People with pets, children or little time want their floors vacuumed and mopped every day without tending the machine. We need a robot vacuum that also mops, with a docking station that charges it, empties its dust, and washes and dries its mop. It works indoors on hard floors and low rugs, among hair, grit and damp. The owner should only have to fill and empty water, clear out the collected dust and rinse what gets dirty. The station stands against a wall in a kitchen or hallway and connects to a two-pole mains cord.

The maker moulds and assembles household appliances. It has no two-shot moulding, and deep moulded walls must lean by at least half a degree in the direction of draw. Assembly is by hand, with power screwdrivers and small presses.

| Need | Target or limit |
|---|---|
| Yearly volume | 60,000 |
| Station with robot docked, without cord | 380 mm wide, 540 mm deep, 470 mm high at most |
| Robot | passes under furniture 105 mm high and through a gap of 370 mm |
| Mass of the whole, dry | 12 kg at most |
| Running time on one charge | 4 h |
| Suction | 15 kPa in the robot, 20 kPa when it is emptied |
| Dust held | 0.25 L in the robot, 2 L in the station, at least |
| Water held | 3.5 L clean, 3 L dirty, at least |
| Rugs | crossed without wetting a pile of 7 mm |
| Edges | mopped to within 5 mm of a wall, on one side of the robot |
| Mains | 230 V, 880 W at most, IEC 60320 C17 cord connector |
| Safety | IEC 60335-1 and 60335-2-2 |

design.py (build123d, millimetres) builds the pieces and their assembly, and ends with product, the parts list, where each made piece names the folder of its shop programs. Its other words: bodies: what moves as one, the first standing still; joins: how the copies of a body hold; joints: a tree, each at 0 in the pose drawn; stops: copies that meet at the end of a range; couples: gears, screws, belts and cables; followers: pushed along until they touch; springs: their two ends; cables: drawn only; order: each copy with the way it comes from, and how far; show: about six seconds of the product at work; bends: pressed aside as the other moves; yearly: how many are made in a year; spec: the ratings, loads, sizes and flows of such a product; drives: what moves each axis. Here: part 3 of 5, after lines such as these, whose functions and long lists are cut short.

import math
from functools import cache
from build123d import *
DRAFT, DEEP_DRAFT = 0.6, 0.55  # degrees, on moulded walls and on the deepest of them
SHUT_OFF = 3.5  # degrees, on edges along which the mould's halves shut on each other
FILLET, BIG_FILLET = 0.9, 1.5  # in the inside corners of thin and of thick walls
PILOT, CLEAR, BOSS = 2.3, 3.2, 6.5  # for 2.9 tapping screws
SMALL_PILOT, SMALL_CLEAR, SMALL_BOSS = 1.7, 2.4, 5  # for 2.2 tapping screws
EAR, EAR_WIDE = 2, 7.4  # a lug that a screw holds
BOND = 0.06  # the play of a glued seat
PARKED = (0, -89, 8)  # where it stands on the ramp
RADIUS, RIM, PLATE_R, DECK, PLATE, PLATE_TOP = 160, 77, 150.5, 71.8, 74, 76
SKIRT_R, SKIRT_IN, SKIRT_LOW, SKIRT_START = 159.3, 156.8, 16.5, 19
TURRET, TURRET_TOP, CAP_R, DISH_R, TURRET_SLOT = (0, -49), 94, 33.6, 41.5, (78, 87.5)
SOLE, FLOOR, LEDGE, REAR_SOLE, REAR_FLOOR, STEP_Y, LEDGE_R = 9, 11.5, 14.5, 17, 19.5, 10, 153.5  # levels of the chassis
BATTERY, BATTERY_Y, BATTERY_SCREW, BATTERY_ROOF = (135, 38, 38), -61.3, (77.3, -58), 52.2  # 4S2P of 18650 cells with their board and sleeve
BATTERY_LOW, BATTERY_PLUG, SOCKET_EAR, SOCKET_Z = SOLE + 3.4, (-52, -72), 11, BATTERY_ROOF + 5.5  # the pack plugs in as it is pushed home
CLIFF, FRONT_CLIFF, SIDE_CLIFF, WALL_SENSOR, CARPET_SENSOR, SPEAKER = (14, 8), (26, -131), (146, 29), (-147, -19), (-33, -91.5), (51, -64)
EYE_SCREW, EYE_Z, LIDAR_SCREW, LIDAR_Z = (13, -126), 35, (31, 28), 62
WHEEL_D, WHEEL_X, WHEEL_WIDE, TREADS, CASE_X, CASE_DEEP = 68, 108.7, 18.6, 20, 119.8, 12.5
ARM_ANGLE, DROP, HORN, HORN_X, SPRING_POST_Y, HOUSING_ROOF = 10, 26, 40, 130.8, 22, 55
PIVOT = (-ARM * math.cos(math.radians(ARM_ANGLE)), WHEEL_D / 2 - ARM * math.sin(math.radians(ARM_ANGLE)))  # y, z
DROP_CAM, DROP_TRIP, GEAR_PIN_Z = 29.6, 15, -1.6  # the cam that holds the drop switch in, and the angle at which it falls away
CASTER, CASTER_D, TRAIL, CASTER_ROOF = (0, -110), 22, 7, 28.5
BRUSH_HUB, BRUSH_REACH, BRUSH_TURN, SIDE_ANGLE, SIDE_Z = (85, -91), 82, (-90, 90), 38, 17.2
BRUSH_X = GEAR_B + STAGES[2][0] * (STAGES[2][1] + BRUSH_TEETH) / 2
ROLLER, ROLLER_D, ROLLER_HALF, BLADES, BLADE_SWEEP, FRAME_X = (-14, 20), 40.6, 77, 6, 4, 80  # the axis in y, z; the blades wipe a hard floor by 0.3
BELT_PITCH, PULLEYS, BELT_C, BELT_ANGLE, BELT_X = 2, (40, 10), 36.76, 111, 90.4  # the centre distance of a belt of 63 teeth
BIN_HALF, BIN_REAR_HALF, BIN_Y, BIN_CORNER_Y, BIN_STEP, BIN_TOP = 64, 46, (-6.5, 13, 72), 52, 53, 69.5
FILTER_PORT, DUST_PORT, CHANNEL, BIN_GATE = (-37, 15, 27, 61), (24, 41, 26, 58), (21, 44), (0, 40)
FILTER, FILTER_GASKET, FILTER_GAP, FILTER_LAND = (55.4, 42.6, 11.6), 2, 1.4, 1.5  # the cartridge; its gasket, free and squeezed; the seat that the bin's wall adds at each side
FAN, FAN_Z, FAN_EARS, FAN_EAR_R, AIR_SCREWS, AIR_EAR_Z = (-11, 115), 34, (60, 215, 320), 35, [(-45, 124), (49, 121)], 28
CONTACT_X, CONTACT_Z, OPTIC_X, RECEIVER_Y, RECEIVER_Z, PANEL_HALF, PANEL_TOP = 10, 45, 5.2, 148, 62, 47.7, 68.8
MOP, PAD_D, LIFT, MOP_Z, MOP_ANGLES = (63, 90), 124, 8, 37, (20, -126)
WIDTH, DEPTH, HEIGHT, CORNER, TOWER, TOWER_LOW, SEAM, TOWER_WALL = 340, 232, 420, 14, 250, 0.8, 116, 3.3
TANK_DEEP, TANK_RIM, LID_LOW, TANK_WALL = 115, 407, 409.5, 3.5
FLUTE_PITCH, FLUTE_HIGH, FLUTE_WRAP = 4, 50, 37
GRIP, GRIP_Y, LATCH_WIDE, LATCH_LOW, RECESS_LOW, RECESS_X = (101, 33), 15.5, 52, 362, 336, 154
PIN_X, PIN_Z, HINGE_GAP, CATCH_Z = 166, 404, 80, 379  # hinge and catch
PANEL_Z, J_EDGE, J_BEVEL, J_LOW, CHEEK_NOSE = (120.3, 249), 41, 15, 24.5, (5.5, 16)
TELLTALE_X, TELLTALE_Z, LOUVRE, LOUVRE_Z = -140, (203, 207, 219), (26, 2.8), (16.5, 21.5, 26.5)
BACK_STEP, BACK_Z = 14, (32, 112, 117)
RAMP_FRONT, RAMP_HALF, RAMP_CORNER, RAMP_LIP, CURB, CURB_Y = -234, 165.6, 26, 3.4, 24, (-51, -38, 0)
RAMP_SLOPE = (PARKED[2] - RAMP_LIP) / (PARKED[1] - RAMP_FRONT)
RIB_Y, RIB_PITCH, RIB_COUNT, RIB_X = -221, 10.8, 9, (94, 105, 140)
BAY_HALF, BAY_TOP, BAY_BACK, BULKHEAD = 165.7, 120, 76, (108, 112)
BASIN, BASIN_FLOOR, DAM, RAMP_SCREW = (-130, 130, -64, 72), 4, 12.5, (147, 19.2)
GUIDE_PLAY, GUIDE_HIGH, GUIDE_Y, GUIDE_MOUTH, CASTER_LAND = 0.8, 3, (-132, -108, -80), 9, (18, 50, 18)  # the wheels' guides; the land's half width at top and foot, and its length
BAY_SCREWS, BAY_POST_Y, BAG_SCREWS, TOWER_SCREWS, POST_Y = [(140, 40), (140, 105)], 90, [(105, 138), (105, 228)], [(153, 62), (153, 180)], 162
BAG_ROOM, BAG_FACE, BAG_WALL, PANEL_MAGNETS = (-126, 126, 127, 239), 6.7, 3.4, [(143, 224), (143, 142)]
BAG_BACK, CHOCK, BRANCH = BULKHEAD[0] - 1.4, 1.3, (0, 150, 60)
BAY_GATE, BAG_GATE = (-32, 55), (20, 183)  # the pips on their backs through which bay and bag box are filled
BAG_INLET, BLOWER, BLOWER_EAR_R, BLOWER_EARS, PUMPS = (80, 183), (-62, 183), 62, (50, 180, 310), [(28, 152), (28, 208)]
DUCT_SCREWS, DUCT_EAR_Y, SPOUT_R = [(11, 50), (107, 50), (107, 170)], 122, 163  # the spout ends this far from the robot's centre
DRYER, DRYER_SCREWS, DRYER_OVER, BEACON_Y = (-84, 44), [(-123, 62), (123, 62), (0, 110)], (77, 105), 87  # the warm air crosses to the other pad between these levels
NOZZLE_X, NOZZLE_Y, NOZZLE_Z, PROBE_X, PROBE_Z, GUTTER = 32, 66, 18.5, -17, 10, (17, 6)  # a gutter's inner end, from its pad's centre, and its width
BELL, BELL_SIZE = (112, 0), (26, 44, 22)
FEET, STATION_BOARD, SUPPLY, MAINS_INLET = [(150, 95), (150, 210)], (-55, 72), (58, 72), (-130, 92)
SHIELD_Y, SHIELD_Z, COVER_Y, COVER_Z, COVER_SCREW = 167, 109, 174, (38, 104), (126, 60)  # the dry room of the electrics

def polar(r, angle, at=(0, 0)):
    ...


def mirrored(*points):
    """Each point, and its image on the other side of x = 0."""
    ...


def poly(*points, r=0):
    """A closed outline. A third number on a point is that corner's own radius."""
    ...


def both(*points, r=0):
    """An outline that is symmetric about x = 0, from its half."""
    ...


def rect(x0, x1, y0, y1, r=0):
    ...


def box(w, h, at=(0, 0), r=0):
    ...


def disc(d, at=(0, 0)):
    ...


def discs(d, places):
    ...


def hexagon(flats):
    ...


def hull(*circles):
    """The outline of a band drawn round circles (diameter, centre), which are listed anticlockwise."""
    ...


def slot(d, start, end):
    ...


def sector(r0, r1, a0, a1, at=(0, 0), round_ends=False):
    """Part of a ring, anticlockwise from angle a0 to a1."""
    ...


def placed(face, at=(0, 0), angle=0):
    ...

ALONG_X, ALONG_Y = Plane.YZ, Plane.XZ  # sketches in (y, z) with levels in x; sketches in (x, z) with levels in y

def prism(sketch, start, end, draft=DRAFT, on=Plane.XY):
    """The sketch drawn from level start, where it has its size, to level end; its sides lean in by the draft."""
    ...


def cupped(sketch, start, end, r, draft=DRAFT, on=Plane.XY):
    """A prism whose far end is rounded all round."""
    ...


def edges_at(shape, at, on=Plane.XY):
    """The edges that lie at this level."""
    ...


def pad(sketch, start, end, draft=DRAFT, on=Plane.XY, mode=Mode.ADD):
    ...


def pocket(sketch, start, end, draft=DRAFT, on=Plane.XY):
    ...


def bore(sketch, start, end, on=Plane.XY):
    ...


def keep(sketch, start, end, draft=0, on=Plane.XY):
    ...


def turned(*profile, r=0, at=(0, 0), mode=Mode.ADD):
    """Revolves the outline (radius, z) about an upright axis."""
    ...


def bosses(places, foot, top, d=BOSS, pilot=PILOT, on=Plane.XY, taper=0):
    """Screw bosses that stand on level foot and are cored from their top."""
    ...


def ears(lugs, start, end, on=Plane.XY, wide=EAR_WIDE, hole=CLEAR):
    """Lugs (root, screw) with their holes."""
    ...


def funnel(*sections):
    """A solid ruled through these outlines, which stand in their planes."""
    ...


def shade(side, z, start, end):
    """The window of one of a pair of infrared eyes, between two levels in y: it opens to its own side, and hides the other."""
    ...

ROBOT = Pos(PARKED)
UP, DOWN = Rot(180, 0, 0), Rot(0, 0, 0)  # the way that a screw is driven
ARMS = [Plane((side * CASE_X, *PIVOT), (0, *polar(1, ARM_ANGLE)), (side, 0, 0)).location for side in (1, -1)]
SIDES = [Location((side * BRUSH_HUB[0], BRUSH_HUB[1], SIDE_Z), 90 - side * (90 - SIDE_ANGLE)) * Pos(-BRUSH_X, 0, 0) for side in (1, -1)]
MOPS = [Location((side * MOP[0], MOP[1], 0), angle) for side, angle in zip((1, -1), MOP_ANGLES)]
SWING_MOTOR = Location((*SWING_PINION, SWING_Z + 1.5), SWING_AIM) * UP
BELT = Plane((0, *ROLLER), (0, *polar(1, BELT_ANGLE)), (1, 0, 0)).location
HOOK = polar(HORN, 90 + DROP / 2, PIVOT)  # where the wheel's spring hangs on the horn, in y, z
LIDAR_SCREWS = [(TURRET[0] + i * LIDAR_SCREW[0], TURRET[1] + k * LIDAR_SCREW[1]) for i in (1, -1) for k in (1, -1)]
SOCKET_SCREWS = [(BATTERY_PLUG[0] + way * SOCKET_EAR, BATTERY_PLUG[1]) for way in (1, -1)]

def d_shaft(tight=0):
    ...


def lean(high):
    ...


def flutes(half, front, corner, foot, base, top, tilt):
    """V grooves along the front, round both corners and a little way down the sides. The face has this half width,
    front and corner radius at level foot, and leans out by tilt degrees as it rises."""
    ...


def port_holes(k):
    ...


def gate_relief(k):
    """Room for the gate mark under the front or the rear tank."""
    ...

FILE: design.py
def roof_ribs(k):
    """Guides that centre the front or the rear tank before it meets its seats, and a dam that keeps drips from the seam."""
    y, way = (TANK_DEEP / 2, DEPTH - TANK_DEEP / 2)[k], (-1, 1)[k]
    blade = lambda at, half, high, lead: poly(*[(at + side * (half - back), TOWER + z) for side, order in ((1, 1), (-1, -1)) for back, z in ((0, -1), (0.2, high), (lead, high + 1.5 * lead))[::order]])
    x, half = (RECESS_X + WIDTH / 2 - 5.5) / 2, LATCH_WIDE / 2 + 3.5
    for at, wide, high, lead in ((x, half, 10, 7), (-RECESS_X - 3, HINGE_GAP / 2 + 1, 2, 5)):
        add(prism(blade(y, wide, high, lead), at - 2, at + 2, 0, ALONG_X)[0] & prism(box(2.2, 100, (at, y)), TOWER - 1, TOWER + 25)[0])
    add([prism(blade(x, x - RECESS_X + 1.2, 10, 4.5), y - 30, y + 30, 0, ALONG_Y)[0] & prism(box(20, 2.2, (x, y + dy)), TOWER - 1, TOWER + 25)[0] for dy in (-14, 14)])
    pad(rect(CORNER - WIDTH / 2, WIDTH / 2 - CORNER, SEAM, SEAM + way * 1.8), TOWER, TOWER + 3)


def side_cut(grow, x):
    """The J-shaped edge of the tower's side, in the plane at x."""
    return Plane.YZ.offset(x) * poly((-20, J_LOW - grow / 3), (J_EDGE + grow, J_LOW - grow / 3, 28 + grow / 3), (J_EDGE + grow, TOWER + 10), (-20, TOWER + 10))


def tower_section(inset, r=0):
    return rect(inset - WIDTH / 2, WIDTH / 2 - inset, TOWER_LOW + inset, TOWER - inset, r)


def make_tower_front():
    half, blower_posts = WIDTH / 2, [polar(BLOWER_EAR_R, a, BLOWER) for a in BLOWER_EARS]
    room = prism(rect(4.4 - half, half - 4.4, TOWER_LOW + 4.2, TOWER - 4.4, 2), BULKHEAD[0], -1, -DEEP_DRAFT, ALONG_Y)[0]
    with BuildPart() as tower:
        pad(both((half, SEAM), (half - lean(SEAM - CHEEK_NOSE[0]), *CHEEK_NOSE), (half - 3.2, 0)), TOWER_LOW, TOWER, 0)
        add(room.fillet(BIG_FILLET, edges_at(room, BULKHEAD[0], ALONG_Y)), mode=Mode.SUBTRACT)
        pocket(tower_section(TOWER_WALL, 2), SEAM, BULKHEAD[1], on=ALONG_Y)
        bore(both((half - 4.4 + lean(BULKHEAD[0] + 1), -1), (half - 4.4 + lean(BULKHEAD[0] - BAY_BACK - 4), BAY_BACK + 4)), 0, J_LOW)
        bore(rect(-half, half, -1, J_EDGE) - rect(-164.2, 164.2, BAG_FACE, SEAM, 10), BAY_TOP, TOWER)
        for side in (1, -1):
            pad(side_cut(0, 0).moved(Plane.YZ.location.inverse()), side * 164.3, side * half, 0, ALONG_X, Mode.SUBTRACT)
            add(Solid.make_loft([side_cut(0, side * 166.9).outer_wire(), side_cut(J_BEVEL + 3, side * half).outer_wire()], True), mode=Mode.SUBTRACT)
        keys = [box(12, 2, (side * (half - 4), z)) for side in (1, -1) for z in (24, 130, 220)] + [box(2, 12, (x, z)) for x in (-152, -20, 90) for z in (TOWER_LOW + 4, TOWER - 4)]
        for inset, end in ((TOWER_WALL - 1, SEAM), (TOWER_WALL + 0.1, SEAM + 3)):
            pad([key & tower_section(inset) for key in keys], BULKHEAD[1], end, on=ALONG_Y)  # they line the rear half up
        bosses(mirrored(*TOWER_SCREWS), BULKHEAD[1], POST_Y, 8, on=ALONG_Y)
        pocket(discs(4.8, mirrored(*TOWER_SCREWS)), BULKHEAD[0], POST_Y - 13, on=ALONG_Y)
        pad(discs(BOSS, mirrored(*BAG_SCREWS)), BULKHEAD[1], BULKHEAD[1] + 5, on=ALONG_Y)
        bore(discs(PILOT, mirrored(*BAG_SCREWS)), BULKHEAD[0], BULKHEAD[1] + 5, ALONG_Y)
        bosses(blower_posts + DUCT_SCREWS, BULKHEAD[1] - 1, DUCT_EAR_Y, on=ALONG_Y)
        pad(discs(38, PUMPS), BULKHEAD[1], BULKHEAD[1] + 24, on=ALONG_Y)
        pocket(discs(33, PUMPS), BULKHEAD[1], BULKHEAD[1] + 24, -DRAFT, ALONG_Y)
        ways = [box(92, 74, (DRYER[0], DRYER[1] + 1), 4), dust_port_plan(3.2), disc(37, BAG_INLET), disc(44, BLOWER), box(24, 32, (-9, 66), 4), box(92, 13, (0, NOZZLE_Z), 4),
                box(22, 30, (136, 219), 6), box(10, 5, (BELL[0], TOWER - 7), 2), box(16, 14, (0, 100), 5), disc(9, BAG_GATE)]
        pocket(ways, BULKHEAD[0] - BIG_FILLET, BULKHEAD[1], -DRAFT, ALONG_Y)
        pad(discs(11, mirrored(*BAY_SCREWS)), BAY_POST_Y, BULKHEAD[0], -DRAFT, ALONG_Y)
        pocket(discs(6.6, mirrored(*BAY_SCREWS)), BAY_POST_Y + 2.5, BULKHEAD[1], -DRAFT, ALONG_Y)
        bore(discs(CLEAR, mirrored(*BAY_SCREWS)), BAY_POST_Y, BAY_POST_Y + 3, ALONG_Y)
        add(port_holes(0), mode=Mode.SUBTRACT)
        roof_ribs(0)
        bore(gate_relief(0), TOWER - 0.4, TOWER)
        bore(discs(13, mirrored(FEET[0])), 0, TOWER_LOW + 1.2)
    return tower.part


def make_tower_rear():
    half = WIDTH / 2
    plan = lambda back, inset: both((half - inset, SEAM - inset), (half - inset - lean(back - SEAM), back - inset, CORNER - inset))
    (low, step, high), root = BACK_Z, DEPTH - BACK_STEP - CORNER
    def form(inset):
        side = poly((SEAM - 5, 0), (DEPTH, 0), (DEPTH, low - inset), (root, low + 0.5 - inset), (root, 2 * step - high + inset), (DEPTH, high + inset), (DEPTH, TOWER), (SEAM - 5, TOWER))
        return (prism(plan(DEPTH, inset), TOWER_LOW, TOWER, 0)[0] & prism(side, -half, half, 0, ALONG_X)[0]).fuse(*prism(plan(DEPTH - BACK_STEP, inset), TOWER_LOW, TOWER, 0)).clean()
    room = (form(TOWER_WALL) & prism(rect(-half, half, TOWER_LOW + TOWER_WALL, TOWER - TOWER_WALL), SEAM - 1, DEPTH, DEEP_DRAFT, ALONG_Y)[0]).solid()
    over_ledge = poly((2 * root - DEPTH, low + 1), (2 * DEPTH - root, low - 0.5), (2 * DEPTH - root, step), (2 * root - DEPTH, step))
    band = (prism(over_ledge, -WIDTH, WIDTH, 0, ALONG_X)[0] - prism(plan(DEPTH - BACK_STEP, 0), TOWER_LOW, TOWER, 0)[0]).solid()
    cove = band - band.fillet(BIG_FILLET, edges_at(band, DEPTH - BACK_STEP, ALONG_Y).sort_by(Axis.Z)[:1])
    with BuildPart() as tower:
        add(form(0))
        add(cove & prism(plan(DEPTH, 0), TOWER_LOW, TOWER, 0)[0])
        add(room.fillet(BIG_FILLET, edges_at(room, DEPTH - TOWER_WALL, ALONG_Y).filter_by(Axis.X)), mode=Mode.SUBTRACT)  # the fillets run on round the corners and down the sides
        inside = DEPTH - BACK_STEP - TOWER_WALL
        for (x, z), back in zip(TOWER_SCREWS, (DEPTH - BACK_STEP, DEPTH)):
            pad(discs(11, mirrored((x, z))), POST_Y, back - 2, -DRAFT, ALONG_Y)
        bosses(corners(STATION_BOARD, STATION_BOARD_HOLES) + corners(SUPPLY, SUPPLY_HOLES), inside + 1.5, inside - 8, on=ALONG_Y)
        x = TOWER_SCREWS[0][0]  # a roof and two walls keep drips from the electrics
        pad(rect(-x - 1.1, x + 1.1, COVER_Z[0] - 2, SHIELD_Z + 1.1) - rect(1.1 - x, x - 1.1, 0, SHIELD_Z - 1.1), inside + 1, SHIELD_Y, DEEP_DRAFT, ALONG_Y)
        fillet(edges_at(tower, inside, ALONG_Y).filter_by(lambda edge: edge.length > x and abs(edge.center().Z - SHIELD_Z + 1.1) < 0.2), BIG_FILLET)
        bosses(mirrored(COVER_SCREW), inside + 1, COVER_Y, 7, on=ALONG_Y)
        pocket(discs(4, mirrored(COVER_SCREW)), DEPTH - BACK_STEP, COVER_Y + 13, on=ALONG_Y)
        pocket(discs(7, mirrored(*TOWER_SCREWS)), POST_Y + 2.5, DEPTH, -DRAFT, ALONG_Y)
        bore(discs(CLEAR, mirrored(*TOWER_SCREWS)), POST_Y, POST_Y + 3, ALONG_Y)
        pad([box(2.2, 14, (x, TOWER - 9)) for x in (-120, 0, 55, 110)] + [box(2.2, 8, (x, 7)) for x in (-145, -20, 30, 80, 130)], DEPTH - 3, SEAM + 58, DEEP_DRAFT, ALONG_Y)  # ribs under the tank and on the floor
        vents = [box(70, 3.5, (BLOWER[0], BLOWER[1] + 8 * k)) for k in range(-4, 5)] + [box(3.5, 14, (DRYER[0] + 8 * k, 17)) for k in range(-5, 6)]
        pocket([*vents, box(27.3, 19.7, MAINS_INLET, 1)], inside - 1, DEPTH, -DRAFT, ALONG_Y)  # cut-out for an IEC 60320 C18 inlet
        add(port_holes(1), mode=Mode.SUBTRACT)
        roof_ribs(1)
        bore(gate_relief(1), TOWER - 0.4, TOWER)
        bore(discs(13, mirrored(FEET[1])), 0, TOWER_LOW + 1.2)
    return tower.part


def make_electrics_cover():
    """Stands back under the roof's edge. Air goes in beneath it, where the leads leave, and out above."""
    x, (low, top) = TOWER_SCREWS[0][0] - 1.6, COVER_Z
    with BuildPart() as cover:
        pad(rect(-x, x, low, top, 2), COVER_Y, COVER_Y - 2, on=ALONG_Y)
        pad([box(2 * x - 8, 1.2, (0, z)) for z in (low + 3, top - 3)], COVER_Y, COVER_Y + 3, on=ALONG_Y)
        bore(discs(12, mirrored(TOWER_SCREWS[0])) + discs(CLEAR, mirrored(COVER_SCREW)), COVER_Y, COVER_Y - 2, ALONG_Y)
    return cover.part


STATION_BOARD_SIZE, STATION_BOARD_HOLES, SUPPLY_HOLES = (114, 62), (106, 54), (95.2, 44.4)  # the supply is a 2 x 4 inch open frame


def corners(at, apart):
    return [(at[0] + i * apart[0] / 2, at[1] + k * apart[1] / 2) for i in (1, -1) for k in (1, -1)]


def make_station_board():
    with BuildPart() as board:
        pad(box(*STATION_BOARD_SIZE), 0, 1.6)
        bore(discs(CLEAR, corners((0, 0), STATION_BOARD_HOLES)), 0, 1.6)
    return board.part


def dust_port_plan(grow=0):
    x0, x1, z0, z1 = DUST_PORT
    return rect(x0 - grow, x1 + grow, z0 + PARKED[2] - grow, z1 + PARKED[2] + grow, 3 + grow)

def make_bay():
    back = BAY_BACK + 3
    with BuildPart() as bay:
        pad(rect(-BAY_HALF, BAY_HALF, 0, BAY_TOP), 0.5, back, on=ALONG_Y)
        keep(both((BAY_HALF - 2.4, 0.5), (BAY_HALF - 0.06, *CHEEK_NOSE), (BAY_HALF - lean(back) - 0.1, back)), 0, BAY_TOP)
        add(cupped(both((BAY_HALF - 3.3, -5), (BAY_HALF - 3.3, BAY_TOP - 3, 3)), 0.5, BAY_BACK, BIG_FILLET, on=ALONG_Y), mode=Mode.SUBTRACT)
        bore(poly((0, 0), (BAY_BACK, 0), (BAY_BACK, CURB + 0.1), (0, CURB + 0.9)), -WIDTH, WIDTH, ALONG_X)
        bore(rect(0, WIDTH, -1, 6) + rect(-WIDTH, 0, -1, 6), BAY_BACK - 1, back, ALONG_Y)
        louvres = [box(*LOUVRE, (side * DRYER[0] + k * (LOUVRE[0] / 2 + 1.5), z), 1) for side in (1, -1) for k in (1, -1) for z in LOUVRE_Z]
        bosses(mirrored(*BAY_SCREWS), back - 0.5, BAY_POST_Y, on=ALONG_Y)
        bosses(DRYER_SCREWS, back - 0.5, DRYER_EAR_Y, on=ALONG_Y)
        contacts, beacons = mirrored((CONTACT_X, CONTACT_Z + PARKED[2])), mirrored((OPTIC_X, RECEIVER_Z + PARKED[2]))
        fittings = [*mirrored((NOZZLE_X, NOZZLE_Z)), (PROBE_X, NOZZLE_Z)]
        pad(discs(10, contacts + fittings) + [disc(12, (0, NOZZLE_Z))], back, back + 4, on=ALONG_Y)
        pad([*discs(9.6, beacons), box(3, 4, (0, beacons[0][1]))], back, BEACON_Y, on=ALONG_Y)
        pad(disc(4.5, BAY_GATE), BAY_POST_Y, back, -DRAFT, ALONG_Y)
        pocket([*discs(6.2, contacts), *discs(6 + BOND, fittings), disc(8 + BOND, (0, NOZZLE_Z))], back + 4, BAY_BACK - 1, -DEEP_DRAFT, ALONG_Y)
        pocket(discs(6.2, beacons), BEACON_Y, BEACON_Y - 6.2, on=ALONG_Y)
        add([shade(side, beacons[0][1], BEACON_Y - 6.2, BAY_BACK - 0.5) for side in (1, -1)], mode=Mode.SUBTRACT)
        bore([dust_port_plan(2.8), *louvres, *discs(CLEAR, mirrored(RAMP_SCREW))], BAY_BACK - 1, back, ALONG_Y)
    return bay.part


PANEL_FRONT, PANEL_HALF_WIDE, PANEL_WALL, PANEL_SIDE, DOOR_GAP = 0.2, 168.6, 3.5, 2.8, 1.75
DOOR_LIP, DOOR_LIP_PLAY = (180, 1.8, 5), 0.2  # long, thick and high; two of them prop the bag box's long walls against the blower's suction


def behind_panel(gap, z):
    """A frame this far behind the silver panel's leaning back, at height z; its own z points to the rear."""
    return Pos(0, PANEL_FRONT + PANEL_WALL + lean(z - PANEL_Z[0]) + gap, z) * Rot(-90 - DEEP_DRAFT, 0, 0)


def door_plan(grow):
    x0, x1, z0, z1 = BAG_ROOM
    return rect(x0 - grow, x1 + grow, z0 - grow, z1 + grow, 5 + grow)


def make_bag_box():
    inside, front = BAG_BACK - BAG_WALL, PANEL_FRONT + PANEL_WALL + DOOR_GAP
    with BuildPart() as body:
        pad(rect(-154, 154, BAY_TOP + 0.2, TOWER - 3.8, 3), BAG_FACE, BAG_FACE + BAG_WALL, on=ALONG_Y)
        add(cupped(door_plan(BAG_WALL), BAG_FACE + 1, BAG_BACK, BIG_FILLET + BAG_WALL, on=ALONG_Y))
        fillet(body.faces().filter_by(Plane.XZ).sort_by(Axis.Y)[1].inner_wires()[0].edges(), BIG_FILLET)
        land = poly((front, PANEL_Z[0]), (BAG_FACE + 1, PANEL_Z[0]), (BAG_FACE + 1, TOWER), (front + lean(TOWER - PANEL_Z[0]), TOWER))  # leans as the panel does
        add(prism(land, -WIDTH, WIDTH, 0, ALONG_X)[0] & prism(door_plan(BAG_WALL), BAG_FACE + 1, BAG_FACE - 1.5, 0, ALONG_Y)[0])
        pad(discs(13, mirrored(*PANEL_MAGNETS)), BAG_FACE + 1, BAG_FACE + 4.2, on=ALONG_Y)
        pad(discs(7, mirrored(*BAG_SCREWS)) + [disc(8, BAG_GATE)], BAG_BACK, BULKHEAD[0], on=ALONG_Y)
        add(cupped(door_plan(0), BAG_FACE - 2, inside, BIG_FILLET, on=ALONG_Y), mode=Mode.SUBTRACT)
        pad([box(1.8, 84, (BLOWER[0] + x, BLOWER[1])) for x in (-28, 28, 60)], inside, inside - 4.2, on=ALONG_Y)  # keep the bag off the grille
        grille = [disc(42, BLOWER) & box(4.5, 50, (BLOWER[0] + 6.6 * k, BLOWER[1])) for k in range(-2, 3)]
        bore([*grille, disc(36.4, BAG_INLET), *discs(CLEAR, mirrored(*BAG_SCREWS))], inside, BULKHEAD[0], ALONG_Y)
        for at in mirrored(*PANEL_MAGNETS):
            bore(disc(10 + BOND, at), BAG_FACE, magnet_face(at[1]) + 2, ALONG_Y)
    return body.part


def magnet_face(z):
    """Where a magnet of the box begins, just behind the panel's own."""
    return round(PANEL_FRONT + PANEL_WALL + lean(z - PANEL_Z[0]) + 2.1, 2)


def make_bag_gasket():
    with BuildPart() as gasket:  # squeezed by 30%, which takes 15 N of the magnets' 45
        pad(door_plan(3) - door_plan(0), 0, 2.5)
    return gasket.part


def make_blower_gasket():
    with BuildPart() as gasket:
        pad(disc(54) - disc(44), 0, 2)
    return gasket.part


def make_spigot_gasket():
    with BuildPart() as gasket:
        pad(disc(46) - disc(34), 0, 2)
    return gasket.part


def panel_room():
    return rect(PANEL_SIDE - PANEL_HALF_WIDE, PANEL_HALF_WIDE - PANEL_SIDE, PANEL_FRONT + PANEL_WALL, SEAM, CORNER - PANEL_SIDE)


def panel_side():
    """The silver panel from the side, in y and z."""
    low, high = PANEL_Z
    return poly((-5, low), (J_EDGE - 0.3, low, 5), (J_EDGE - 0.3 - lean(high - low), high), (-5, high))


def make_silver_panel():
    low, high = PANEL_Z
    with BuildPart() as panel:
        pad(rect(-PANEL_HALF_WIDE, PANEL_HALF_WIDE, PANEL_FRONT, SEAM, CORNER), low, high, DEEP_DRAFT)
        pocket(panel_room(), low, high, DEEP_DRAFT)
        keep(panel_side(), -WIDTH, WIDTH, 0, ALONG_X)
        add(flutes(PANEL_HALF_WIDE, PANEL_FRONT, CORNER, low, high - FLUTE_HIGH, high + 1, -DEEP_DRAFT), mode=Mode.SUBTRACT)
        dot, start, end = ((TELLTALE_X, z) for z in TELLTALE_Z)
        bore([disc(1.8, dot), slot(1.8, start, end)], 0, PANEL_FRONT + lean(start[1] - low) + 1.8, ALONG_Y)
        long, thick, tall = DOOR_LIP
        for z, way in ((BAG_ROOM[2] + DOOR_LIP_PLAY, 1), (BAG_ROOM[3] - DOOR_LIP_PLAY, -1)):  # the lips, with a lead-in for the box's mouth
            y = PANEL_FRONT + PANEL_WALL + lean(z - low) - 0.1
            lip = poly((y, z), (y + tall / 2, z + way * 0.1), (y + tall, z + way * thick / 2), (y + tall, z + way * (thick - 0.1)), (y, z + way * thick))
            add(prism(lip, -WIDTH, WIDTH, 0, ALONG_X)[0] & prism(box(long, 10, (0, z)), y - 1, y + tall + 1, on=ALONG_Y)[0])
    return panel.part


def ramp_level(y):
    """The deck rises to where the wheels park, and is level from there."""
    return min(RAMP_LIP + (y - RAMP_FRONT) * RAMP_SLOPE, PARKED[2])


def ramp_body(inset):
    """The ramp's outside, or with an inset the hollow under it."""
    plan = prism(poly(*[(x * (RAMP_HALF - inset), y, r) for x, y, r in ((-1, RAMP_FRONT + inset, RAMP_CORNER - inset), (1, RAMP_FRONT + inset, RAMP_CORNER - inset), (1, BAY_BACK - inset, 0), (-1, BAY_BACK - inset, 0))]), 0, CURB + 1)[0]
    profile = lambda *points: prism(poly((points[-1][0], -9), (points[0][0], -9), *[(y, z - inset) for y, z in points]), -WIDTH, WIDTH, 0, ALONG_X)[0]
    deck = profile((BAY_BACK + 1, PARKED[2]), PARKED[1:], (RAMP_FRONT - 1, ramp_level(RAMP_FRONT - 1)))
    flanks = []
    for side in (1, -1):
        a, b, c = (Vector(side * x, y, z - inset) for x, y, z in ((RAMP_HALF, -205, ramp_level(-205)), (RAMP_HALF, CURB_Y[0], 15), (132, CURB_Y[0], 9)))
        slope = Plane(a, z_dir=(b - a).cross(c - a) * side)
        flanks.append(prism(rect(side * 120, side * WIDTH, RAMP_FRONT, CURB_Y[1] + 4 - inset), -9, CURB)[0].split(slope, Keep.BOTTOM))
    curb = profile((BAY_BACK + 1, CURB), (CURB_Y[2], CURB), (CURB_Y[1] + 0.4 * inset, CURB - 2), (CURB_Y[0] - 19 + 0.4 * inset, 4))
    curb = curb.cut(*prism(disc(2 * (RADIUS + 1.5 + inset), PARKED[:2]), -10, CURB + 2, -DRAFT)).cut(*prism(rect(BASIN[0] - inset, BASIN[1] + inset, -100, BAY_BACK + 5), -10, CURB + 2, -DRAFT))
    # what follows is: a terrace dams the basin, and a broad land carries the caster whichever way it trails
    front = BASIN[2] - 3.5 + inset
    terrace = prism(both((110 - 0.4 * inset, front), (154 - inset, front + 44 - 0.6 * inset), (154 - inset, BAY_BACK + 1)), DAM - inset, -9, -2)[0]
    (top, foot, long), y = CASTER_LAND, PARKED[1] + CASTER[1] - TRAIL
    land = profile((y + 3 * long, 2), (y + long, PARKED[2]), (y, PARKED[2]), (y - TRAIL, PARKED[2] - 0.3), (RAMP_FRONT + 1, RAMP_LIP - 0.3))
    land &= prism(both((foot, -9), (foot, -inset), (top, PARKED[2] + 0.5 - inset)), RAMP_FRONT, 0, 0, ALONG_Y)[0]
    basin = prism(basin_plan(inset), BASIN_FLOOR - inset, CURB + 2, -2)[0]
    return (deck.fuse(*flanks, *curb.solids(), terrace, land) & plan).cut(basin if inset else basin.fillet(BIG_FILLET, edges_at(basin, BASIN_FLOOR)))


def basin_plan(grow=0):
    return rect(BASIN[0] + 2 - grow, BASIN[1] - 2 + grow, BASIN[2] - grow, BASIN[3] + grow, 40 + grow)


def gutter(side, wide, end):
    """The plan of a gutter that runs from a pad's middle to this far past its nozzle."""
    centre, spout = (side * MOP[0], MOP[1] + PARKED[1]), (side * NOZZLE_X, NOZZLE_Y)
    return placed(slot(wide, (GUTTER[0], 0), (math.dist(centre, spout) + end, 0)), centre, gutter_angle(side))


def gutter_angle(side):
    return math.degrees(math.atan2(NOZZLE_Y - MOP[1] - PARKED[1], side * (NOZZLE_X - MOP[0])))


def make_ramp():
    along_deck = lambda high: prism(poly((-170, 0), (0, 0), *[(y, ramp_level(y) + high) for y in (0, PARKED[1], -170)]), -WIDTH, WIDTH, 0, ALONG_X)[0]
    guide, (mouth, straight, end) = WHEEL_X - WHEEL_WIDE / 2 - GUIDE_PLAY, GUIDE_Y
    with BuildPart() as ramp:
        add(ramp_body(0))
        add(ramp_body(3.5), mode=Mode.SUBTRACT)
        for side in (1, -1):
            add(along_deck(-1.5) & prism(rect(side * WHEEL_X - 1.1, side * WHEEL_X + 1.1, -160, BASIN[2] - 8), PARKED[2], 0)[0])  # under the wheels
            y = PARKED[1] - math.sqrt(CHOCK * (WHEEL_D - CHOCK)) - 0.2  # a chock keeps each wheel back against the charging pins
            pad(poly((y + 0.3, ramp_level(y) - 0.5), (y, PARKED[2] + CHOCK), (y - 1.5, PARKED[2] + CHOCK), (y - 4, ramp_level(y - 4) - 0.5)), side * (WHEEL_X - 8), side * (WHEEL_X - 3), 0, ALONG_X)
            pad(box(6, 11, (side * RAMP_SCREW[0], BAY_BACK - 6.5)), CURB - 1, RAMP_SCREW[1] - 3)
            # a rail inside each wheel funnels the robot to within 0.8 of the middle; a gutter leads the water in under each pad
            rail = [(guide - GUIDE_MOUTH, mouth), (guide, straight), (guide, end)]
            add(along_deck(GUIDE_HIGH) & prism(poly(*[(side * x, y) for x, y in rail + [(x - 2.2, y) for x, y in rail[::-1]]]), ramp_level(mouth) - 0.8, CURB)[0])
            add(prism(gutter(side, GUTTER[1] + 3, 4), BASIN_FLOOR, DAM)[0] - prism(disc(PAD_D + 5, (side * MOP[0], MOP[1] + PARKED[1])), PARKED[2], DAM + 1, -DRAFT)[0])
            pocket(gutter(side, GUTTER[1], 3), BASIN_FLOOR, DAM + 1, -DRAFT)
            for k in range(RIB_COUNT):
                y = RIB_Y + k * RIB_PITCH
                z, start = ramp_level(y), RIB_X[k < 2]
                pad(poly((y - 1.2, z - 0.5), (y + 1.2, z - 0.5), (y + 0.5, z + 0.8), (y - 0.5, z + 0.8)), side * start, side * RIB_X[2], 0, ALONG_X)
            pad(poly((RAMP_FRONT + 0.1, 1), (RAMP_FRONT + 3, 1), (RAMP_FRONT + 2, RAMP_LIP + 1), (RAMP_FRONT + 0.6, RAMP_LIP + 1)), side * RIB_X[1], side * (RIB_X[2] - 1), 0, ALONG_X)
        bore(discs(PILOT, mirrored(RAMP_SCREW)), BAY_BACK - 11, BAY_BACK, ALONG_Y)
    return ramp.part


def make_wash_tray():
    """Ribs scrub the pads, and a comb keeps hair from the drain; it lifts out to be rinsed."""
    comb = mirrored(*[(9.8, BASIN[3] - 2.8 - 3 * k) for k in range(5)]) + [(3.27 * k, BASIN[3] - 18) for k in range(-3, 4)]
    with BuildPart() as tray:
        pad(basin_plan(-BIG_FILLET), BASIN_FLOOR, BASIN_FLOOR + 2)
        bore(box(16, 32, (0, BASIN[3]), 1.5), BASIN_FLOOR, BASIN_FLOOR + 2)
        pad([box(2, 2, at) for at in comb], BASIN_FLOOR + 2, DAM - 1)
        for side in (1, -1):
            spokes = lambda wide, start, end, angles: [placed(slot(wide, (start, 0), (end, 0)), (side * MOP[0], MOP[1] + PARKED[1]), gutter_angle(side) + a) for a in angles]
            pad(spokes(2, 18, 56, range(60, 360, 60)), BASIN_FLOOR + 2, PARKED[2])
            bore(spokes(3.5, 24, 50, range(30, 360, 60)), BASIN_FLOOR, BASIN_FLOOR + 2)
            bore(gutter(side, GUTTER[1] + 4, 4) + box(26, 22, (side * 26, BASIN[3]), 2), BASIN_FLOOR, BASIN_FLOOR + 2)
    return tray.part


def boot_form(root, lip):
    """The boot's inside or outside, by how far it lies from the port's edge at its root and at its lip."""
    x = sum(DUST_PORT[:2]) / 2
    across = lambda r, grow: Location((x, PARKED[1] + math.sqrt(r * r - x * x), 0), -math.degrees(math.asin(x / r))) * Pos(-x, 0) * (ALONG_Y * dust_port_plan(grow))
    return funnel(Pos(0, BAY_BACK) * (ALONG_Y * dust_port_plan(root)), across(SPOUT_R, root), across(SKIRT_R - 2.7, lip))


def make_port_boot():
    with BuildPart() as boot:  # the duct's spout backs it; the robot's tail presses its flared lip by 0.7, and suction presses it tighter
        add(boot_form(3.9, 6.5))
        add(boot_form(2.4, 5.6), mode=Mode.SUBTRACT)
        bore(disc(2 * SKIRT_R - 2, PARKED[:2]), 0, BAY_TOP)
    return boot.part


def dust_way(inset=0):
    x, z = BAG_INLET
    return poly((19 + inset, 29 + inset), (x + 21 - inset, 29 + inset, 22 - inset), (x + 21 - inset, z + 21 - inset, 20 - inset), (x - 21 + inset, z + 21 - inset, 20 - inset), (x - 21 + inset, 71 - inset, 8 + inset), (19 + inset, 71 - inset), r=7 - inset)


def make_dust_duct_base():
    with BuildPart() as base:
        pad(dust_way(), BULKHEAD[1], BULKHEAD[1] + 2.5, on=ALONG_Y)
        pad(dust_way(2.6) - dust_way(4), BULKHEAD[1] + 2.5, BULKHEAD[1] + 4.5, on=ALONG_Y)
        pad(disc(36, BAG_INLET), BULKHEAD[1], BAY_BACK + 4.6, on=ALONG_Y)
        pad(dust_port_plan(2.8), BULKHEAD[1], BAY_BACK - 12, on=ALONG_Y)
        pocket([dust_port_plan(0.3), disc(31.4, BAG_INLET)], BULKHEAD[1] + 4.5, BAY_BACK - 12, on=ALONG_Y)
        bore(disc(2 * SPOUT_R, PARKED[:2]), 0, BAY_TOP)
    return base.part


DUCT_EARS = [((x + (9.5 if x < 50 else -7.5), z), (x, z)) for x, z in DUCT_SCREWS]


def make_dust_duct_cover():
    with BuildPart() as cover:
        add(cupped(dust_way(), BULKHEAD[1] + 2.5, BULKHEAD[1] + 31, BIG_FILLET + 2.5, on=ALONG_Y))
        ears(DUCT_EARS, DUCT_EAR_Y, DUCT_EAR_Y + EAR, ALONG_Y)
        add(cupped(dust_way(2.5), BULKHEAD[1] + 2.5, BULKHEAD[1] + 28.5, BIG_FILLET, on=ALONG_Y), mode=Mode.SUBTRACT)
    return cover.part


CUP_FOOT, CUP_EAR = DUCT_EAR_Y - BULKHEAD[1], 4


def cup_room():
    with BuildPart(mode=Mode.PRIVATE) as room:
        turned((0, CUP_FOOT), (53, CUP_FOOT), (52.5, 49, BIG_FILLET), (40.5, 61, BIG_FILLET + 2.5), (39.9, 109.5, BIG_FILLET), (0, 109.5))
    return room.part


def make_blower_cup():  # drawn along its own z, from the bulkhead
    with BuildPart() as cup:
        turned((0, CUP_FOOT), (55.5, CUP_FOOT), (55, 50, BIG_FILLET + 2.5), (43, 62, BIG_FILLET), (42.4, 112, BIG_FILLET + 2.5), (0, 112))
        ears([(polar(56, -a), polar(BLOWER_EAR_R, -a)) for a in BLOWER_EARS], CUP_FOOT, CUP_FOOT + CUP_EAR, wide=11)
        add(cup_room(), mode=Mode.SUBTRACT)
        pad(disc(39) - disc(36), 109.5, 105)
        fillet(edges_at(cup, 109.5).filter_by(lambda edge: edge.radius < 20), FILLET)
        pocket(box(7, 10.4, (0, 48.7)), 49.2, 64, -DRAFT)  # way for the motor's lead
        bore([sector(23, 36, a, a + 34) for a in range(0, 360, 45)], 109, 112)
    return cup.part


def make_blower_seat():
    with BuildPart() as seat:
        turned((22.5, -0.8), (24, -0.8), (25, 3), (52.5, 3), (52.5, 20), (49.6, 20), (49.6, 6), (22.5, 6))  # the bulkhead squeezes its lip by 0.8
    return seat.part


def make_blower_buffer():
    with BuildPart() as buffer:
        turned((0, 109.5), (18, 109.5, FILLET), (18, 100), (13.6, 100), (13.6, 105), (0, 105))
    return buffer.part


def make_pump_cradle():
    with BuildPart() as cradle:
        turned((5, 0), (16.9, 0), (16.9, 26), (13.15, 26), (13.15, 3), (5, 3))
    return cradle.part


DRYER_BACK, DRYER_EAR_Y = 118, BAY_BACK + 12
DRYER_EARS = [((x - math.copysign(4, x), z) if x else (x, z - 4), (x, z)) for x, z in DRYER_SCREWS]


def lead_notch():
    """The way for the heater's lead."""
    return prism(box(3.2, 6, (DRYER[0], DRYER[1] + 31)), DRYER_BACK - 10, BAY_BACK + 3, -SHUT_OFF, ALONG_Y)[0]


def make_dryer_duct():
    """The heater's box stands behind one pad's louvres, and a channel leads over the contacts to the other's. The bay's wall closes both."""
    foot, (x, z), (low, top) = BAY_BACK + 3, DRYER, DRYER_OVER
    heater = lambda i: box(68 - 2 * i, 68 - 2 * i, DRYER, 5 - i)
    channel = lambda i: poly((x + 6 + i, z), (x + 6 + i, top - i, 8 - i), (34 - x - i, top - i, 12 - i), (34 - x - i, z - 34 + i, 5 - i), (-x - 34 + i, z - 34 + i, 5 - i), (-x - 34 + i, low + i, 2 + i),
                             (x + 34 - i, low + i, 2 + i), (x + 34 - i, z))
    with BuildPart() as duct:
        pad(heater(0), foot, DRYER_BACK, on=ALONG_Y)
        pad(channel(0), foot, foot + 21, on=ALONG_Y)
        ears(DRYER_EARS, DRYER_EAR_Y, DRYER_EAR_Y + EAR, ALONG_Y)
        add(cupped(heater(2.2), foot, DRYER_BACK - 2.2, FILLET, on=ALONG_Y), mode=Mode.SUBTRACT)
        add(cupped(channel(2.2), foot, foot + 18.8, FILLET, on=ALONG_Y), mode=Mode.SUBTRACT)
        add(lead_notch(), mode=Mode.SUBTRACT)
        bore([box(44, 44, DRYER, 4), *discs(4.3, corners(DRYER, (50, 50))[::3])], DRYER_BACK - 3, DRYER_BACK, ALONG_Y)
    return duct.part


# ---------------------------------------------------------------- bought parts, to their catalogue sizes; none of their insides is shown

def screw(d, long, head, high, pointed=True):
    tip = [(d / 2, 0.8 * d - long), (0.1 * d, -long)] if pointed else [(d / 2, 0.12 * d - long), (0.38 * d, -long)]
    with BuildPart() as part:
        turned((0, high), (0.32 * head, high), (head / 2, 0.5 * high), (head / 2, 0), (d / 2, 0), *tip, (0, -long))
        bore(box(0.45 * head, 0.12 * head) + box(0.12 * head, 0.45 * head), 0.45 * high, high)
    return part.part


def make_tapping_screw(long=9.5):
    return screw(2.9, long, 5.5, 2.4)


def make_small_tapping_screw():
    return screw(2.2, 6.5, 4.2, 1.8)


def make_machine_screw(d, long):
    return screw(d, long, *{1.6: (3.2, 1.3), 2.5: (5, 2.1), 3: (5.6, 2.4), 4: (8, 3.1)}[d], False)


def make_ring(inner, outer, high):
    """Washers, bushes, bearing rings, seals and springs as they are drawn."""
    with BuildPart() as ring:
        pad(disc(outer) - disc(inner), 0, high, 0)
    return ring.part


def make_round(d, long):
    """Dowel pins, magnets and feet."""
    with BuildPart() as pin:
        turned((0, 0), (d / 2 - 0.2, 0), (d / 2, 0.2), (d / 2, long - 0.2), (d / 2 - 0.2, long), (0, long))
    return pin.part


MOTOR_THREAD = 4.3


def make_can_motor(d, long, boss, shaft, screws, thread, encoder=False):
    """A brushed motor's can: its face is z = 0, with two tapped holes along y."""
    with BuildPart() as can:
        turned((shaft / 2 + 0.03, 1.7), (boss / 2, 1.7), (boss / 2, 0), (d / 2, 0, 0.6), (d / 2, -long, 0.6), (3.2, -long), (3.2, -long - 1.2), (shaft / 2 + 0.03, -long - 1.2))
        bore(disc(d - 7), -MOTOR_THREAD - 0.4, 2 - long)
        bore(discs(thread, [(0, screws / 2), (0, -screws / 2)]), 0, -MOTOR_THREAD)
        pad([box(2, 0.5, (0, y)) for y in (d / 2 - 3.5, 3.5 - d / 2)], -long, -long - 3, 0)
        if encoder:
            pad(disc(d - 1) - disc(4), -long - 1.2, -long - 2.4)
            pad(box(4, 8, (-9.2, 0)), -long - 2.4, -long - 5.6, 0)  # Hall sensors and plug
    return can.part


def make_rotor(d, long, shaft, reach, encoder=False, journal=0):
    with BuildPart() as rotor:
        pad(disc(shaft), reach, -long - (5.6 if encoder else 1), 0)
        pad(disc(shaft + 0.012), reach - journal, 2.2, 0)  # knurled end, short of a bearing's journal
        if journal:
            pad(disc(shaft + 0.004), reach, reach - journal, 0)  # ground for a press fit, which passes the thrust to the bearing
        pad(disc(d - 8), -MOTOR_THREAD - 0.5, 2.1 - long, 0)
        if encoder:
            pad(disc(12), -long - 3, -long - 5.6)  # eight-pole magnet
    return rotor.part


def make_micro_gearmotor():
    with BuildPart() as motor:
        pad(box(12, 10), 0, -9, 0)
        pad(disc(12) & box(13, 10), -9, -24, 0)
        pad(disc(4), 0, 0.8)
        pad(disc(5), -24, -25)
        pad(box(12, 10), -25, -26)  # encoder board
        pad(disc(7.6), -26, -28.5)
        bore(disc(3.06), -4.6, 1)
        bore(discs(1.6, mirrored((4.5, 0))), 0, -2)
    return motor.part


def make_micro_gearmotor_shaft():
    with BuildPart() as shaft:
        pad(disc(3), -4.5, 1, 0)
        pad(d_shaft(), 1, 7, 0)
    return shaft.part


def make_battery():
    with BuildPart() as pack:
        pad(box(*BATTERY[1:], r=9), -BATTERY[0] / 2, BATTERY[0] / 2, 0, ALONG_X)
        keep(box(BATTERY[0], BATTERY[1] + 0.2, r=3), -BATTERY[2], BATTERY[2])
        pad(box(9, 11, (BATTERY_PLUG[0], BATTERY_PLUG[1] - BATTERY_Y)), 12, BATTERY[2] / 2 + 6.5, 0)  # keyed blade plug
    return pack.part


def make_battery_socket():
    with BuildPart() as body:
        pad(box(13, 15, BATTERY_PLUG, 1), BATTERY_ROOF, SOCKET_Z + EAR, 0)
        ears([(BATTERY_PLUG, at) for at in SOCKET_SCREWS], SOCKET_Z, SOCKET_Z + EAR, wide=6, hole=SMALL_CLEAR)
        pocket(box(9.8, 11.8, BATTERY_PLUG), BATTERY_ROOF, SOCKET_Z, 3)
    return body.part


def make_lidar_base():
    lugs = [(x - TURRET[0], y - TURRET[1]) for x, y in LIDAR_SCREWS]
    with BuildPart() as base:
        pad(hull((66, (0, 0)), (26, (-47, 0))), LIDAR_Z - 2, LIDAR_Z)
        ears([((x * 0.7, y * 0.7), (x, y)) for x, y in lugs], LIDAR_Z - 2, LIDAR_Z)
        pad(hull((66, (0, 0)), (16, (-47, 0))), LIDAR_Z, DECK - 2.1, 0)  # belt cover
        pad(disc(24.4, (-47, 0)), LIDAR_Z - 2, LIDAR_Z - 9, 0)  # motor
        pad(box(10, 5, (22, 0)), LIDAR_Z - 2, LIDAR_Z - 5)  # socket
        bore(disc(58.4), LIDAR_Z + 2, DECK)
        pad(disc(20), LIDAR_Z + 2, DECK + 2, 0)
    return base.part


def make_lidar_head():
    with BuildPart() as head:
        turned((10.05, LIDAR_Z + 2.1), (29, LIDAR_Z + 2.1), (29, TURRET_SLOT[0]), (30.4, TURRET_SLOT[0] + 1), (30.4, TURRET_TOP - 3.5, 3), (0, TURRET_TOP - 3.5), (0, DECK + 2.1), (10.05, DECK + 2.1))
        bore([box(10, 7, (x, sum(TURRET_SLOT) / 2), 2) for x in (-19, 19)], -32, -16, ALONG_Y)  # laser and receiver
    return head.part


def make_suction_fan():
    with BuildPart() as fan:
        turned((12, 0), (30.5, 0, 2), (30.5, 22, 2), (19, 22), (19, 29), (0, 29), (0, 15), (27.5, 15), (27.5, 2), (12, 2))
        pad(box(20, 17, (-20.5, 12), 2), 0, 31, 0, ALONG_Y)
        bore(disc(55), 2, 15)
        bore(box(17, 11.5, (-20.5, 9.2), 1), 0, 31, ALONG_Y)
        ears([(polar(32, a), polar(FAN_EAR_R, a)) for a in FAN_EARS], 6, 6 + EAR, wide=6.6)
        pad(box(34, 30, r=4), 29, 30.6)  # its driver board
        bore(disc(4.06), 15, 26)
    return fan.part


def make_impeller():
    with BuildPart() as impeller:
        pad(disc(50), 12.5, 14.5)
        pad([placed(rect(9, 24.5, 2, 3), angle=40 * k) for k in range(9)], 12.5, 3, 0)
        pad(disc(4), 8, 25.9, 0)
    return impeller.part


def make_cliff_sensor():
    with BuildPart() as sensor:
        pad(box(*CLIFF), 0, 5.4, 0)
        pad(discs(3.6, mirrored((3, 0))), 0, -1.5)
    return sensor.part


def make_wall_sensor():
    with BuildPart() as sensor:
        pad(box(7, 14), REAR_SOLE, 58, 0)
        pad(discs(4, [(-3.5, 51), (3.5, 51)]), -3.5, -4.5, 0, ALONG_X)
    return sensor.part


def make_obstacle_sensor():
    with BuildPart() as sensor:
        pad(rect(-29, 29, -13, -3.5, 2), 1, 20, 0)
        ears([((x, -5), (x, 4.5)) for x in (EYE_SCREW[0], -EYE_SCREW[0])], 1, 1 + EAR, wide=6, hole=SMALL_CLEAR)
        pad(discs(7, [(-21, 11.5), (0, 11.5), (21, 11.5)]), -13, -14.2, 0, ALONG_Y)
    return sensor.part


def make_bumper_switch():
    with BuildPart() as switch:
        pad(box(10, 5), 0, 8, 0)
        bore(box(3, 6), 2.5, 8)
        pad(disc(3), 0, -2.4, 0)
    return switch.part


def make_drop_switch():
    with BuildPart() as switch:
        pad(box(5.8, 12.8), 0, 6.5, 0)
        bore(disc(2.66), 0, 4.2)
        pad([box(0.9, 0.6, (0, y)) for y in (-5.1, 0, 5.1)], 6.5, 9.5)
    return switch.part


def make_drop_plunger():
    with BuildPart() as plunger:  # pressed in by the cam on the wheel's arm
        pad(disc(2.6), 4.1, PIVOT[1] + DROP_CAM - HOUSING_ROOF - 2, 0)
    return plunger.part


def make_filter():
    wide, high, deep = FILTER
    with BuildPart() as cartridge:
        pad(box(wide, high) - box(wide - 5, 37), 0, deep, 0)
        chamfer(cartridge.faces().sort_by(Axis.Z)[0].outer_wire().edges(), 0.6)
        pad(poly(*[(k * (wide - 4) / 16, 1 + 8.5 * (k % 2)) for k in range(-8, 9)], *[(k * (wide - 4) / 16, 2.5 + 8.5 * (k % 2)) for k in range(8, -9, -1)]), -19, 19, 0, ALONG_Y)
    return cartridge.part


def make_speaker():
    with BuildPart() as speaker:
        turned((0, 0), (14, 0), (14, 3), (12.5, 3), (7, 2), (7, 5), (0, 5))
    return speaker.part


def make_optic():
    """An infrared receiver or beacon in its round holder."""
    with BuildPart() as optic:
        turned((0, 6), (3, 6, 1.5), (3, 0), (4.5, 0), (4.5, -3), (0, -3))
    return optic.part


def make_charging_pin():
    with BuildPart() as pin:
        turned((0, 6.6), (2, 6.6, 1.2), (2, 1.5), (4.2, 1.5), (4.2, 0), (3, 0), (3, -11.5), (1, -11.5), (1, -15), (0, -15))
    return pin.part


def make_thin_nut():
    with BuildPart() as nut:
        pad(hexagon(10) - disc(6), 0, 3)
    return nut.part


def make_nozzle():
    reach = BAY_BACK - NOZZLE_Y
    with BuildPart() as nozzle:
        turned((0, reach + 3), (3, reach + 3), (3, 2), (4.5, 2), (4.5, 0), (3, 0), (3, -7), (2.1, -7), (2.1, -14), (2.6, -14), (2, -18), (0, -18))
        pad(disc(4, (0, reach)), 0, DAM + 0.5 - NOZZLE_Z, 0, ALONG_Y)
        bore(disc(2.6), reach + 1.5, -18)
        bore(disc(1.6, (0, reach)), 0, -NOZZLE_Z, ALONG_Y)
    return nozzle.part


def make_level_probe():
    with BuildPart() as probe:
        turned((0, 11), (3, 11), (3, 2), (4.5, 2), (4.5, 0), (3, 0), (3, -12), (0, -12))
        pad(discs(1.2, [(0, 6), (0, 9.5)]), 0, PROBE_Z - NOZZLE_Z, 0, ALONG_Y)
    return probe.part


def make_seat_elbow(bore_d):
    """A barb that goes 10 up into a tank's seat, and one along y for a hose of this bore."""
    with BuildPart() as elbow:
        turned((0, 10), (2.9, 10), (3.4, 6), (3.1, 6), (3.1, 0), (4.6, 0), (4.6, -9.5), (0, -9.5))
        pad(disc(bore_d + 0.2, (0, -5)), 0, 10, 0, ALONG_Y)
        pad(disc(bore_d + 1, (0, -5)), 10, 14, 6, ALONG_Y)
        bore(disc(4.8), 10, -8)
        bore(disc(bore_d - 1.4, (0, -5)), 0, 14, ALONG_Y)
    return elbow.part


def make_inlet_valve():
    with BuildPart() as valve:  # its duckbill is left out
        turned((4, -6), (5.74, -6), (5.74, 0), (8, 0), (8, 3), (5, 11), (3, 11), (4, 2))
    return valve.part


def make_outlet_valve():
    with BuildPart() as valve:  # its ball and spring are left out
        turned((2, 0), (6.86, 0), (6.76, 10), (2, 10))
    return valve.part


def make_drain_elbow():
    with BuildPart() as elbow:
        turned((0, 14), (4, 14), (4, 2), (5.5, 2), (5.5, 0), (4, 0), (4, -7), (3.4, -7), (3.4, -13), (3.9, -13), (3.3, -18), (0, -18))
        pad(disc(7.6, (0, 9.5)), 0, BASIN_FLOOR + 1 - NOZZLE_Z, 0, ALONG_Y)
        bore(disc(5.4), 12.5, -18)
        bore(disc(5, (0, 9.5)), 0, -NOZZLE_Z, ALONG_Y)
    return elbow.part


def make_pickup_elbow():
    with BuildPart() as elbow:
        turned((0, 9), (5, 9), (5, 2), (8, 2), (8, 0), (5.74, 0), (5.74, -6), (0, -6))
        pad(disc(5, (0, 5.5)), 0, -17, 0, ALONG_X)
        bore(disc(7), -6, 7)
        bore(disc(3.4, (0, 5)), 0, -17, ALONG_X)
    return elbow.part


def make_splash_trap():
    with BuildPart() as trap:
        turned((3.5, -6), (5.74, -6), (5.74, 0), (11, 0), (11, 10, 1), (9, 10), (9, 2), (3.5, 2))
    return trap.part


def make_hose_branch():
    with BuildPart() as branch:
        pad(disc(9), -3, 3, 0, ALONG_Y)
        add([Rot(0, a, 0) * prism(disc(4.4) - disc(2.8), 3.5, 12, 0)[0] for a in (0, 150, -150)])
    return branch.part


def make_strainer():
    with BuildPart() as strainer:
        turned((1.6, 0), (10, 0), (10, 8, 3), (2.4, 8), (2.4, 16), (1.6, 16))
    return strainer.part


def make_pump():
    with BuildPart() as pump:
        pad(disc(27), 0, 34, 0)
        pad(box(27, 27, r=8), 34, 60, 0)
        pad(discs(5, mirrored((6, 0))), 60, 69, 0)
        bore(discs(3, mirrored((6, 0))), 56, 69)
        bore(slot(3, (-6, 0), (6, 0)), 53, 56)
    return pump.part


def make_blower():
    with BuildPart() as blower:
        turned((17, 6), (50, 6, 3), (50, 44, 3), (36, 48), (36, 94, 3), (14, 94), (14, 105), (0, 105), (0, 40), (46, 38), (46, 9), (17, 9))
        pad(disc(10), 40, 20, 0)
        pad(disc(84), 22, 24)
        pad([placed(rect(15, 42, 3, 4), angle=40 * k) for k in range(9)], 22, 11, 0)
        bore([sector(39.5, 44.5, a, a + 40) for a in range(0, 360, 60)], 36, 50)
    return blower.part


def make_heater():
    with BuildPart() as heater:
        pad(box(60, 60, r=4) - box(44, 44), 0, 16, 0)
        pad([box(1, 46, (4 * k, 0)) for k in range(-5, 6)] + [box(46, 5)], 3, 13, 0)
        bore(discs(4, corners((0, 0), (50, 50))), 0, 16)
    return heater.part


def make_dryer_fan():
    with BuildPart() as fan:
        pad(box(60, 60, r=4) - disc(57), 0, 15, 0)
        pad([box(58, 3), box(3, 58)], 0, 2)
        pad(disc(26), 0, 14, 0)
        pad([sector(12, 27.5, a, a + 28) for a in range(0, 357, 51)], 7, 8.2)
        bore(discs(4.3, corners((0, 0), (50, 50))), 0, 15)
    return fan.part


def make_power_supply():
    with BuildPart() as supply:
        pad(box(101.6, 50.8), 0, 1.6)
        pad([box(26, 26, (4, 0)), disc(18, (-24, 4)), box(4, 30, (23, 0)), disc(10, (33, 8)), disc(10, (33, -6))], 1.6, 24, 0)
        pad([box(7, 12, (x, 0)) for x in (-45, 45)], 1.6, 11, 0)
        bore(discs(CLEAR, corners((0, 0), SUPPLY_HOLES)), 0, 1.6)
    return supply.part


def make_mains_inlet():
    with BuildPart() as inlet:  # IEC 60320 C18: two poles, 10 A
        pad(box(30.5, 22.5, r=1.5), 0, 2.5)
        pad(box(27.1, 19.5, r=1), 0, -17, 0)
        for side in (1, -1):
            pad(poly((side * 13.2, -TOWER_WALL), (side * 14.25, -TOWER_WALL), (side * 13.45, -9), (side * 13.2, -9)), -3, 3, 0, ALONG_Y)
        bore(both((12.2, -8.2), (12.2, 3), (7, 8.2)), 2.5, -14.5)
        pad([box(2, 4, (x, -2)) for x in (7, -7)], -1, -23, 0)
    return inlet.part


def make_dust_bag():
    x0, x1, z0, z1 = BAG_ROOM
    with BuildPart() as bag:
        pad(rect(x0 + 2, x1 - 2, z0 + 2, z1 - 2, 12), BAG_FACE, BAG_BACK - 8, 0, ALONG_Y)
        bore(rect(x0 + 3, x1 - 3, z0 + 3, z1 - 3, 11), BAG_FACE + 1, BAG_BACK - 9, ALONG_Y)
        pad(box(56, 70, BAG_INLET, 4), BAG_BACK - 8, BAG_BACK - 5, 0, ALONG_Y)  # collar
        bore(disc(34.8, BAG_INLET), BAG_BACK - 10, BAG_BACK, ALONG_Y)
    return bag.part


def make_hall_switch():
    with BuildPart() as switch:
        pad(box(14, 10), 0, -3)
    return switch.part


# ---------------------------------------------------------------- where the pieces lie in the product

def facing(at, way):
    """A frame at this point whose z runs along the way, for upright faces."""
    return Plane(at, (0, 1, 0) if way[0] else (1, 0, 0), way).location


FRONT, BACK, LEFT, RIGHT, ABOVE, BELOW = (0, -1, 0), (0, 1, 0), (1, 0, 0), (-1, 0, 0), (0, 0, 1), (0, 0, -1)  # as the robot sees them

WHEEL_BOXES, SIDE_BOXES, MOP_BOXES = ([ROBOT * frame for frame in frames] for frames in (ARMS, SIDES, MOPS))
SIDE_MOTOR = Pos(0, 0, CASE_DEEP + 2) * UP
BRUSHES = [frame * Location((BRUSH_X, 0, -SIDE_Z), turn) for frame, turn in zip(SIDE_BOXES, BRUSH_TURN)]
DRIVE, ROLLER_END, SWINGER = ROBOT * BELT, ROBOT * facing((-ROLLER_HALF, *ROLLER), RIGHT), ROBOT * SWING_MOTOR
YOKE = ROBOT * Location((*CASTER, 0), 180)  # the robot has backed in, so the roller trails toward its nose
FLAP = ROBOT * Pos(sum(DUST_PORT[:2]) / 2, BIN_Y[2], BIN_TOP) * Rot(-DRAFT, 0, 0) * facing((0, 0, sum(DUST_PORT[2:]) / 2 - BIN_TOP), BACK)
FILTER_BACK = ROBOT * Pos(sum(FILTER_PORT[:2]) / 2, BIN_Y[2] - 1.8 - FILTER_GAP, BIN_TOP) * Rot(-DRAFT, 0, 0) * facing((0, 0, REAR_FLOOR + 1.8 + FILTER[1] / 2 - BIN_TOP), FRONT)
ROLLER_CAN, CASTER_AXLE = DRIVE * Pos(BELT_C, 0, FRAME_X), YOKE * facing((0, TRAIL, CASTER_D / 2), LEFT)
TANKS = [Pos(0, TANK_DEEP / 2), Pos(0, DEPTH - TANK_DEEP / 2)]
BLOWER_FRAME, INSIDE_BACK = facing((BLOWER[0], BULKHEAD[1], BLOWER[1]), BACK), DEPTH - BACK_STEP - TOWER_WALL - 8
WHEEL_SPRING = (0.7, 6.5, 48, 45, round(SPRING_POST_Y - HOOK[0] - 4, 1))  # wire, outer, coils, free and fitted length; 5.9 N at the wheel, which carries 6.5 N with the mops down
BUMPER_SPRING, MOP_SPRING = (0.4, 5.5, 11, 28, 20), (0.7, 11.8, 3, 20.5, 6.8)  # 2.9 N on a pad that lies on the floor

# Plugs of the main board (x, y on it) and of the station's board (x, y from its middle)
PH_PITCH, GH_PITCH = 2, 1.25  # JST PH and GH plugs
PLUGS = {"battery": (-80, -62), "roller": (73, -55), "speaker": (72, -69), "swing": (-72.5, -82), "left mop": (57, -90), "right mop": (-55, -90), "lidar": (39.6, -90), "fan": (-37, -90),
         "dock": (-20, -90), "eye": (0, -123), **{f"{hand} {name}": (side * x, y) for hand, side in (("left", 1), ("right", -1))
                                                  for name, (x, y) in {"wheel": (90.2, -60), "brush": (59, -123), "front sensors": (26, -124), "side sensors": (88, -96)}.items()}}
STATION_PLUGS = {"mains": (-43, 0), "mains out": (-43, -18), "blower": (-43, 18), "supply": (51, 1.25), "water pump": (29, 26), "vacuum pump": (41, 26), "floats": (16, 26), "basin": (4, 26), "heater": (9, -25),
                 "dryer": (21, -25), "dock": (38, -25)}


def make_wheel_spring():
    return make_ring(WHEEL_SPRING[1] - 2 * WHEEL_SPRING[0], WHEEL_SPRING[1], WHEEL_SPRING[4])


def make_bumper_spring():
    return make_ring(BUMPER_SPRING[1] - 2 * BUMPER_SPRING[0], BUMPER_SPRING[1], BUMPER_SPRING[4])


def make_mop_spring():
    return make_ring(MOP_SPRING[1] - 2 * MOP_SPRING[0], MOP_SPRING[1], MOP_SPRING[4])


def on_robot(places, z, way=DOWN):
    return [ROBOT * Pos(*at, z) * way for at in places]


def on_wall(places, y, way):
    return [facing((x, y, z), way) for x, z in places]


if __name__ == "__main__":
    tapping, long, small, washer, magnet = make_tapping_screw(), make_tapping_screw(13), make_small_tapping_screw(), make_ring(4.3, 12, 1), make_round(6, 2)
    assembly = Compound(children=[
        # the station
        make_tower_front(),  # Tower front-1
        make_tower_rear(),  # Tower rear-1
        *[at * tapping for at in on_wall(mirrored(*TOWER_SCREWS), POST_Y + 2.5, BACK)],  # Tower screw
        *[Pos(*at) * make_round(12, 2) for at in mirrored(*FEET)],  # Foot
        make_bay(),  # Bay-1
        *[at * tapping for at in on_wall(mirrored(*BAY_SCREWS), BAY_POST_Y + 2.5, BACK)],  # Bay screw
        make_ramp(),  # Ramp-1
        *[at * tapping for at in on_wall(mirrored(RAMP_SCREW), BAY_BACK + 3, BACK)],  # Ramp screw
        make_wash_tray(),  # Wash tray-1
        make_port_boot(),  # Port boot-1
        *[at * make_charging_pin() for at in on_wall(mirrored((CONTACT_X, CONTACT_Z + PARKED[2])), BAY_BACK, FRONT)],  # Charging pin
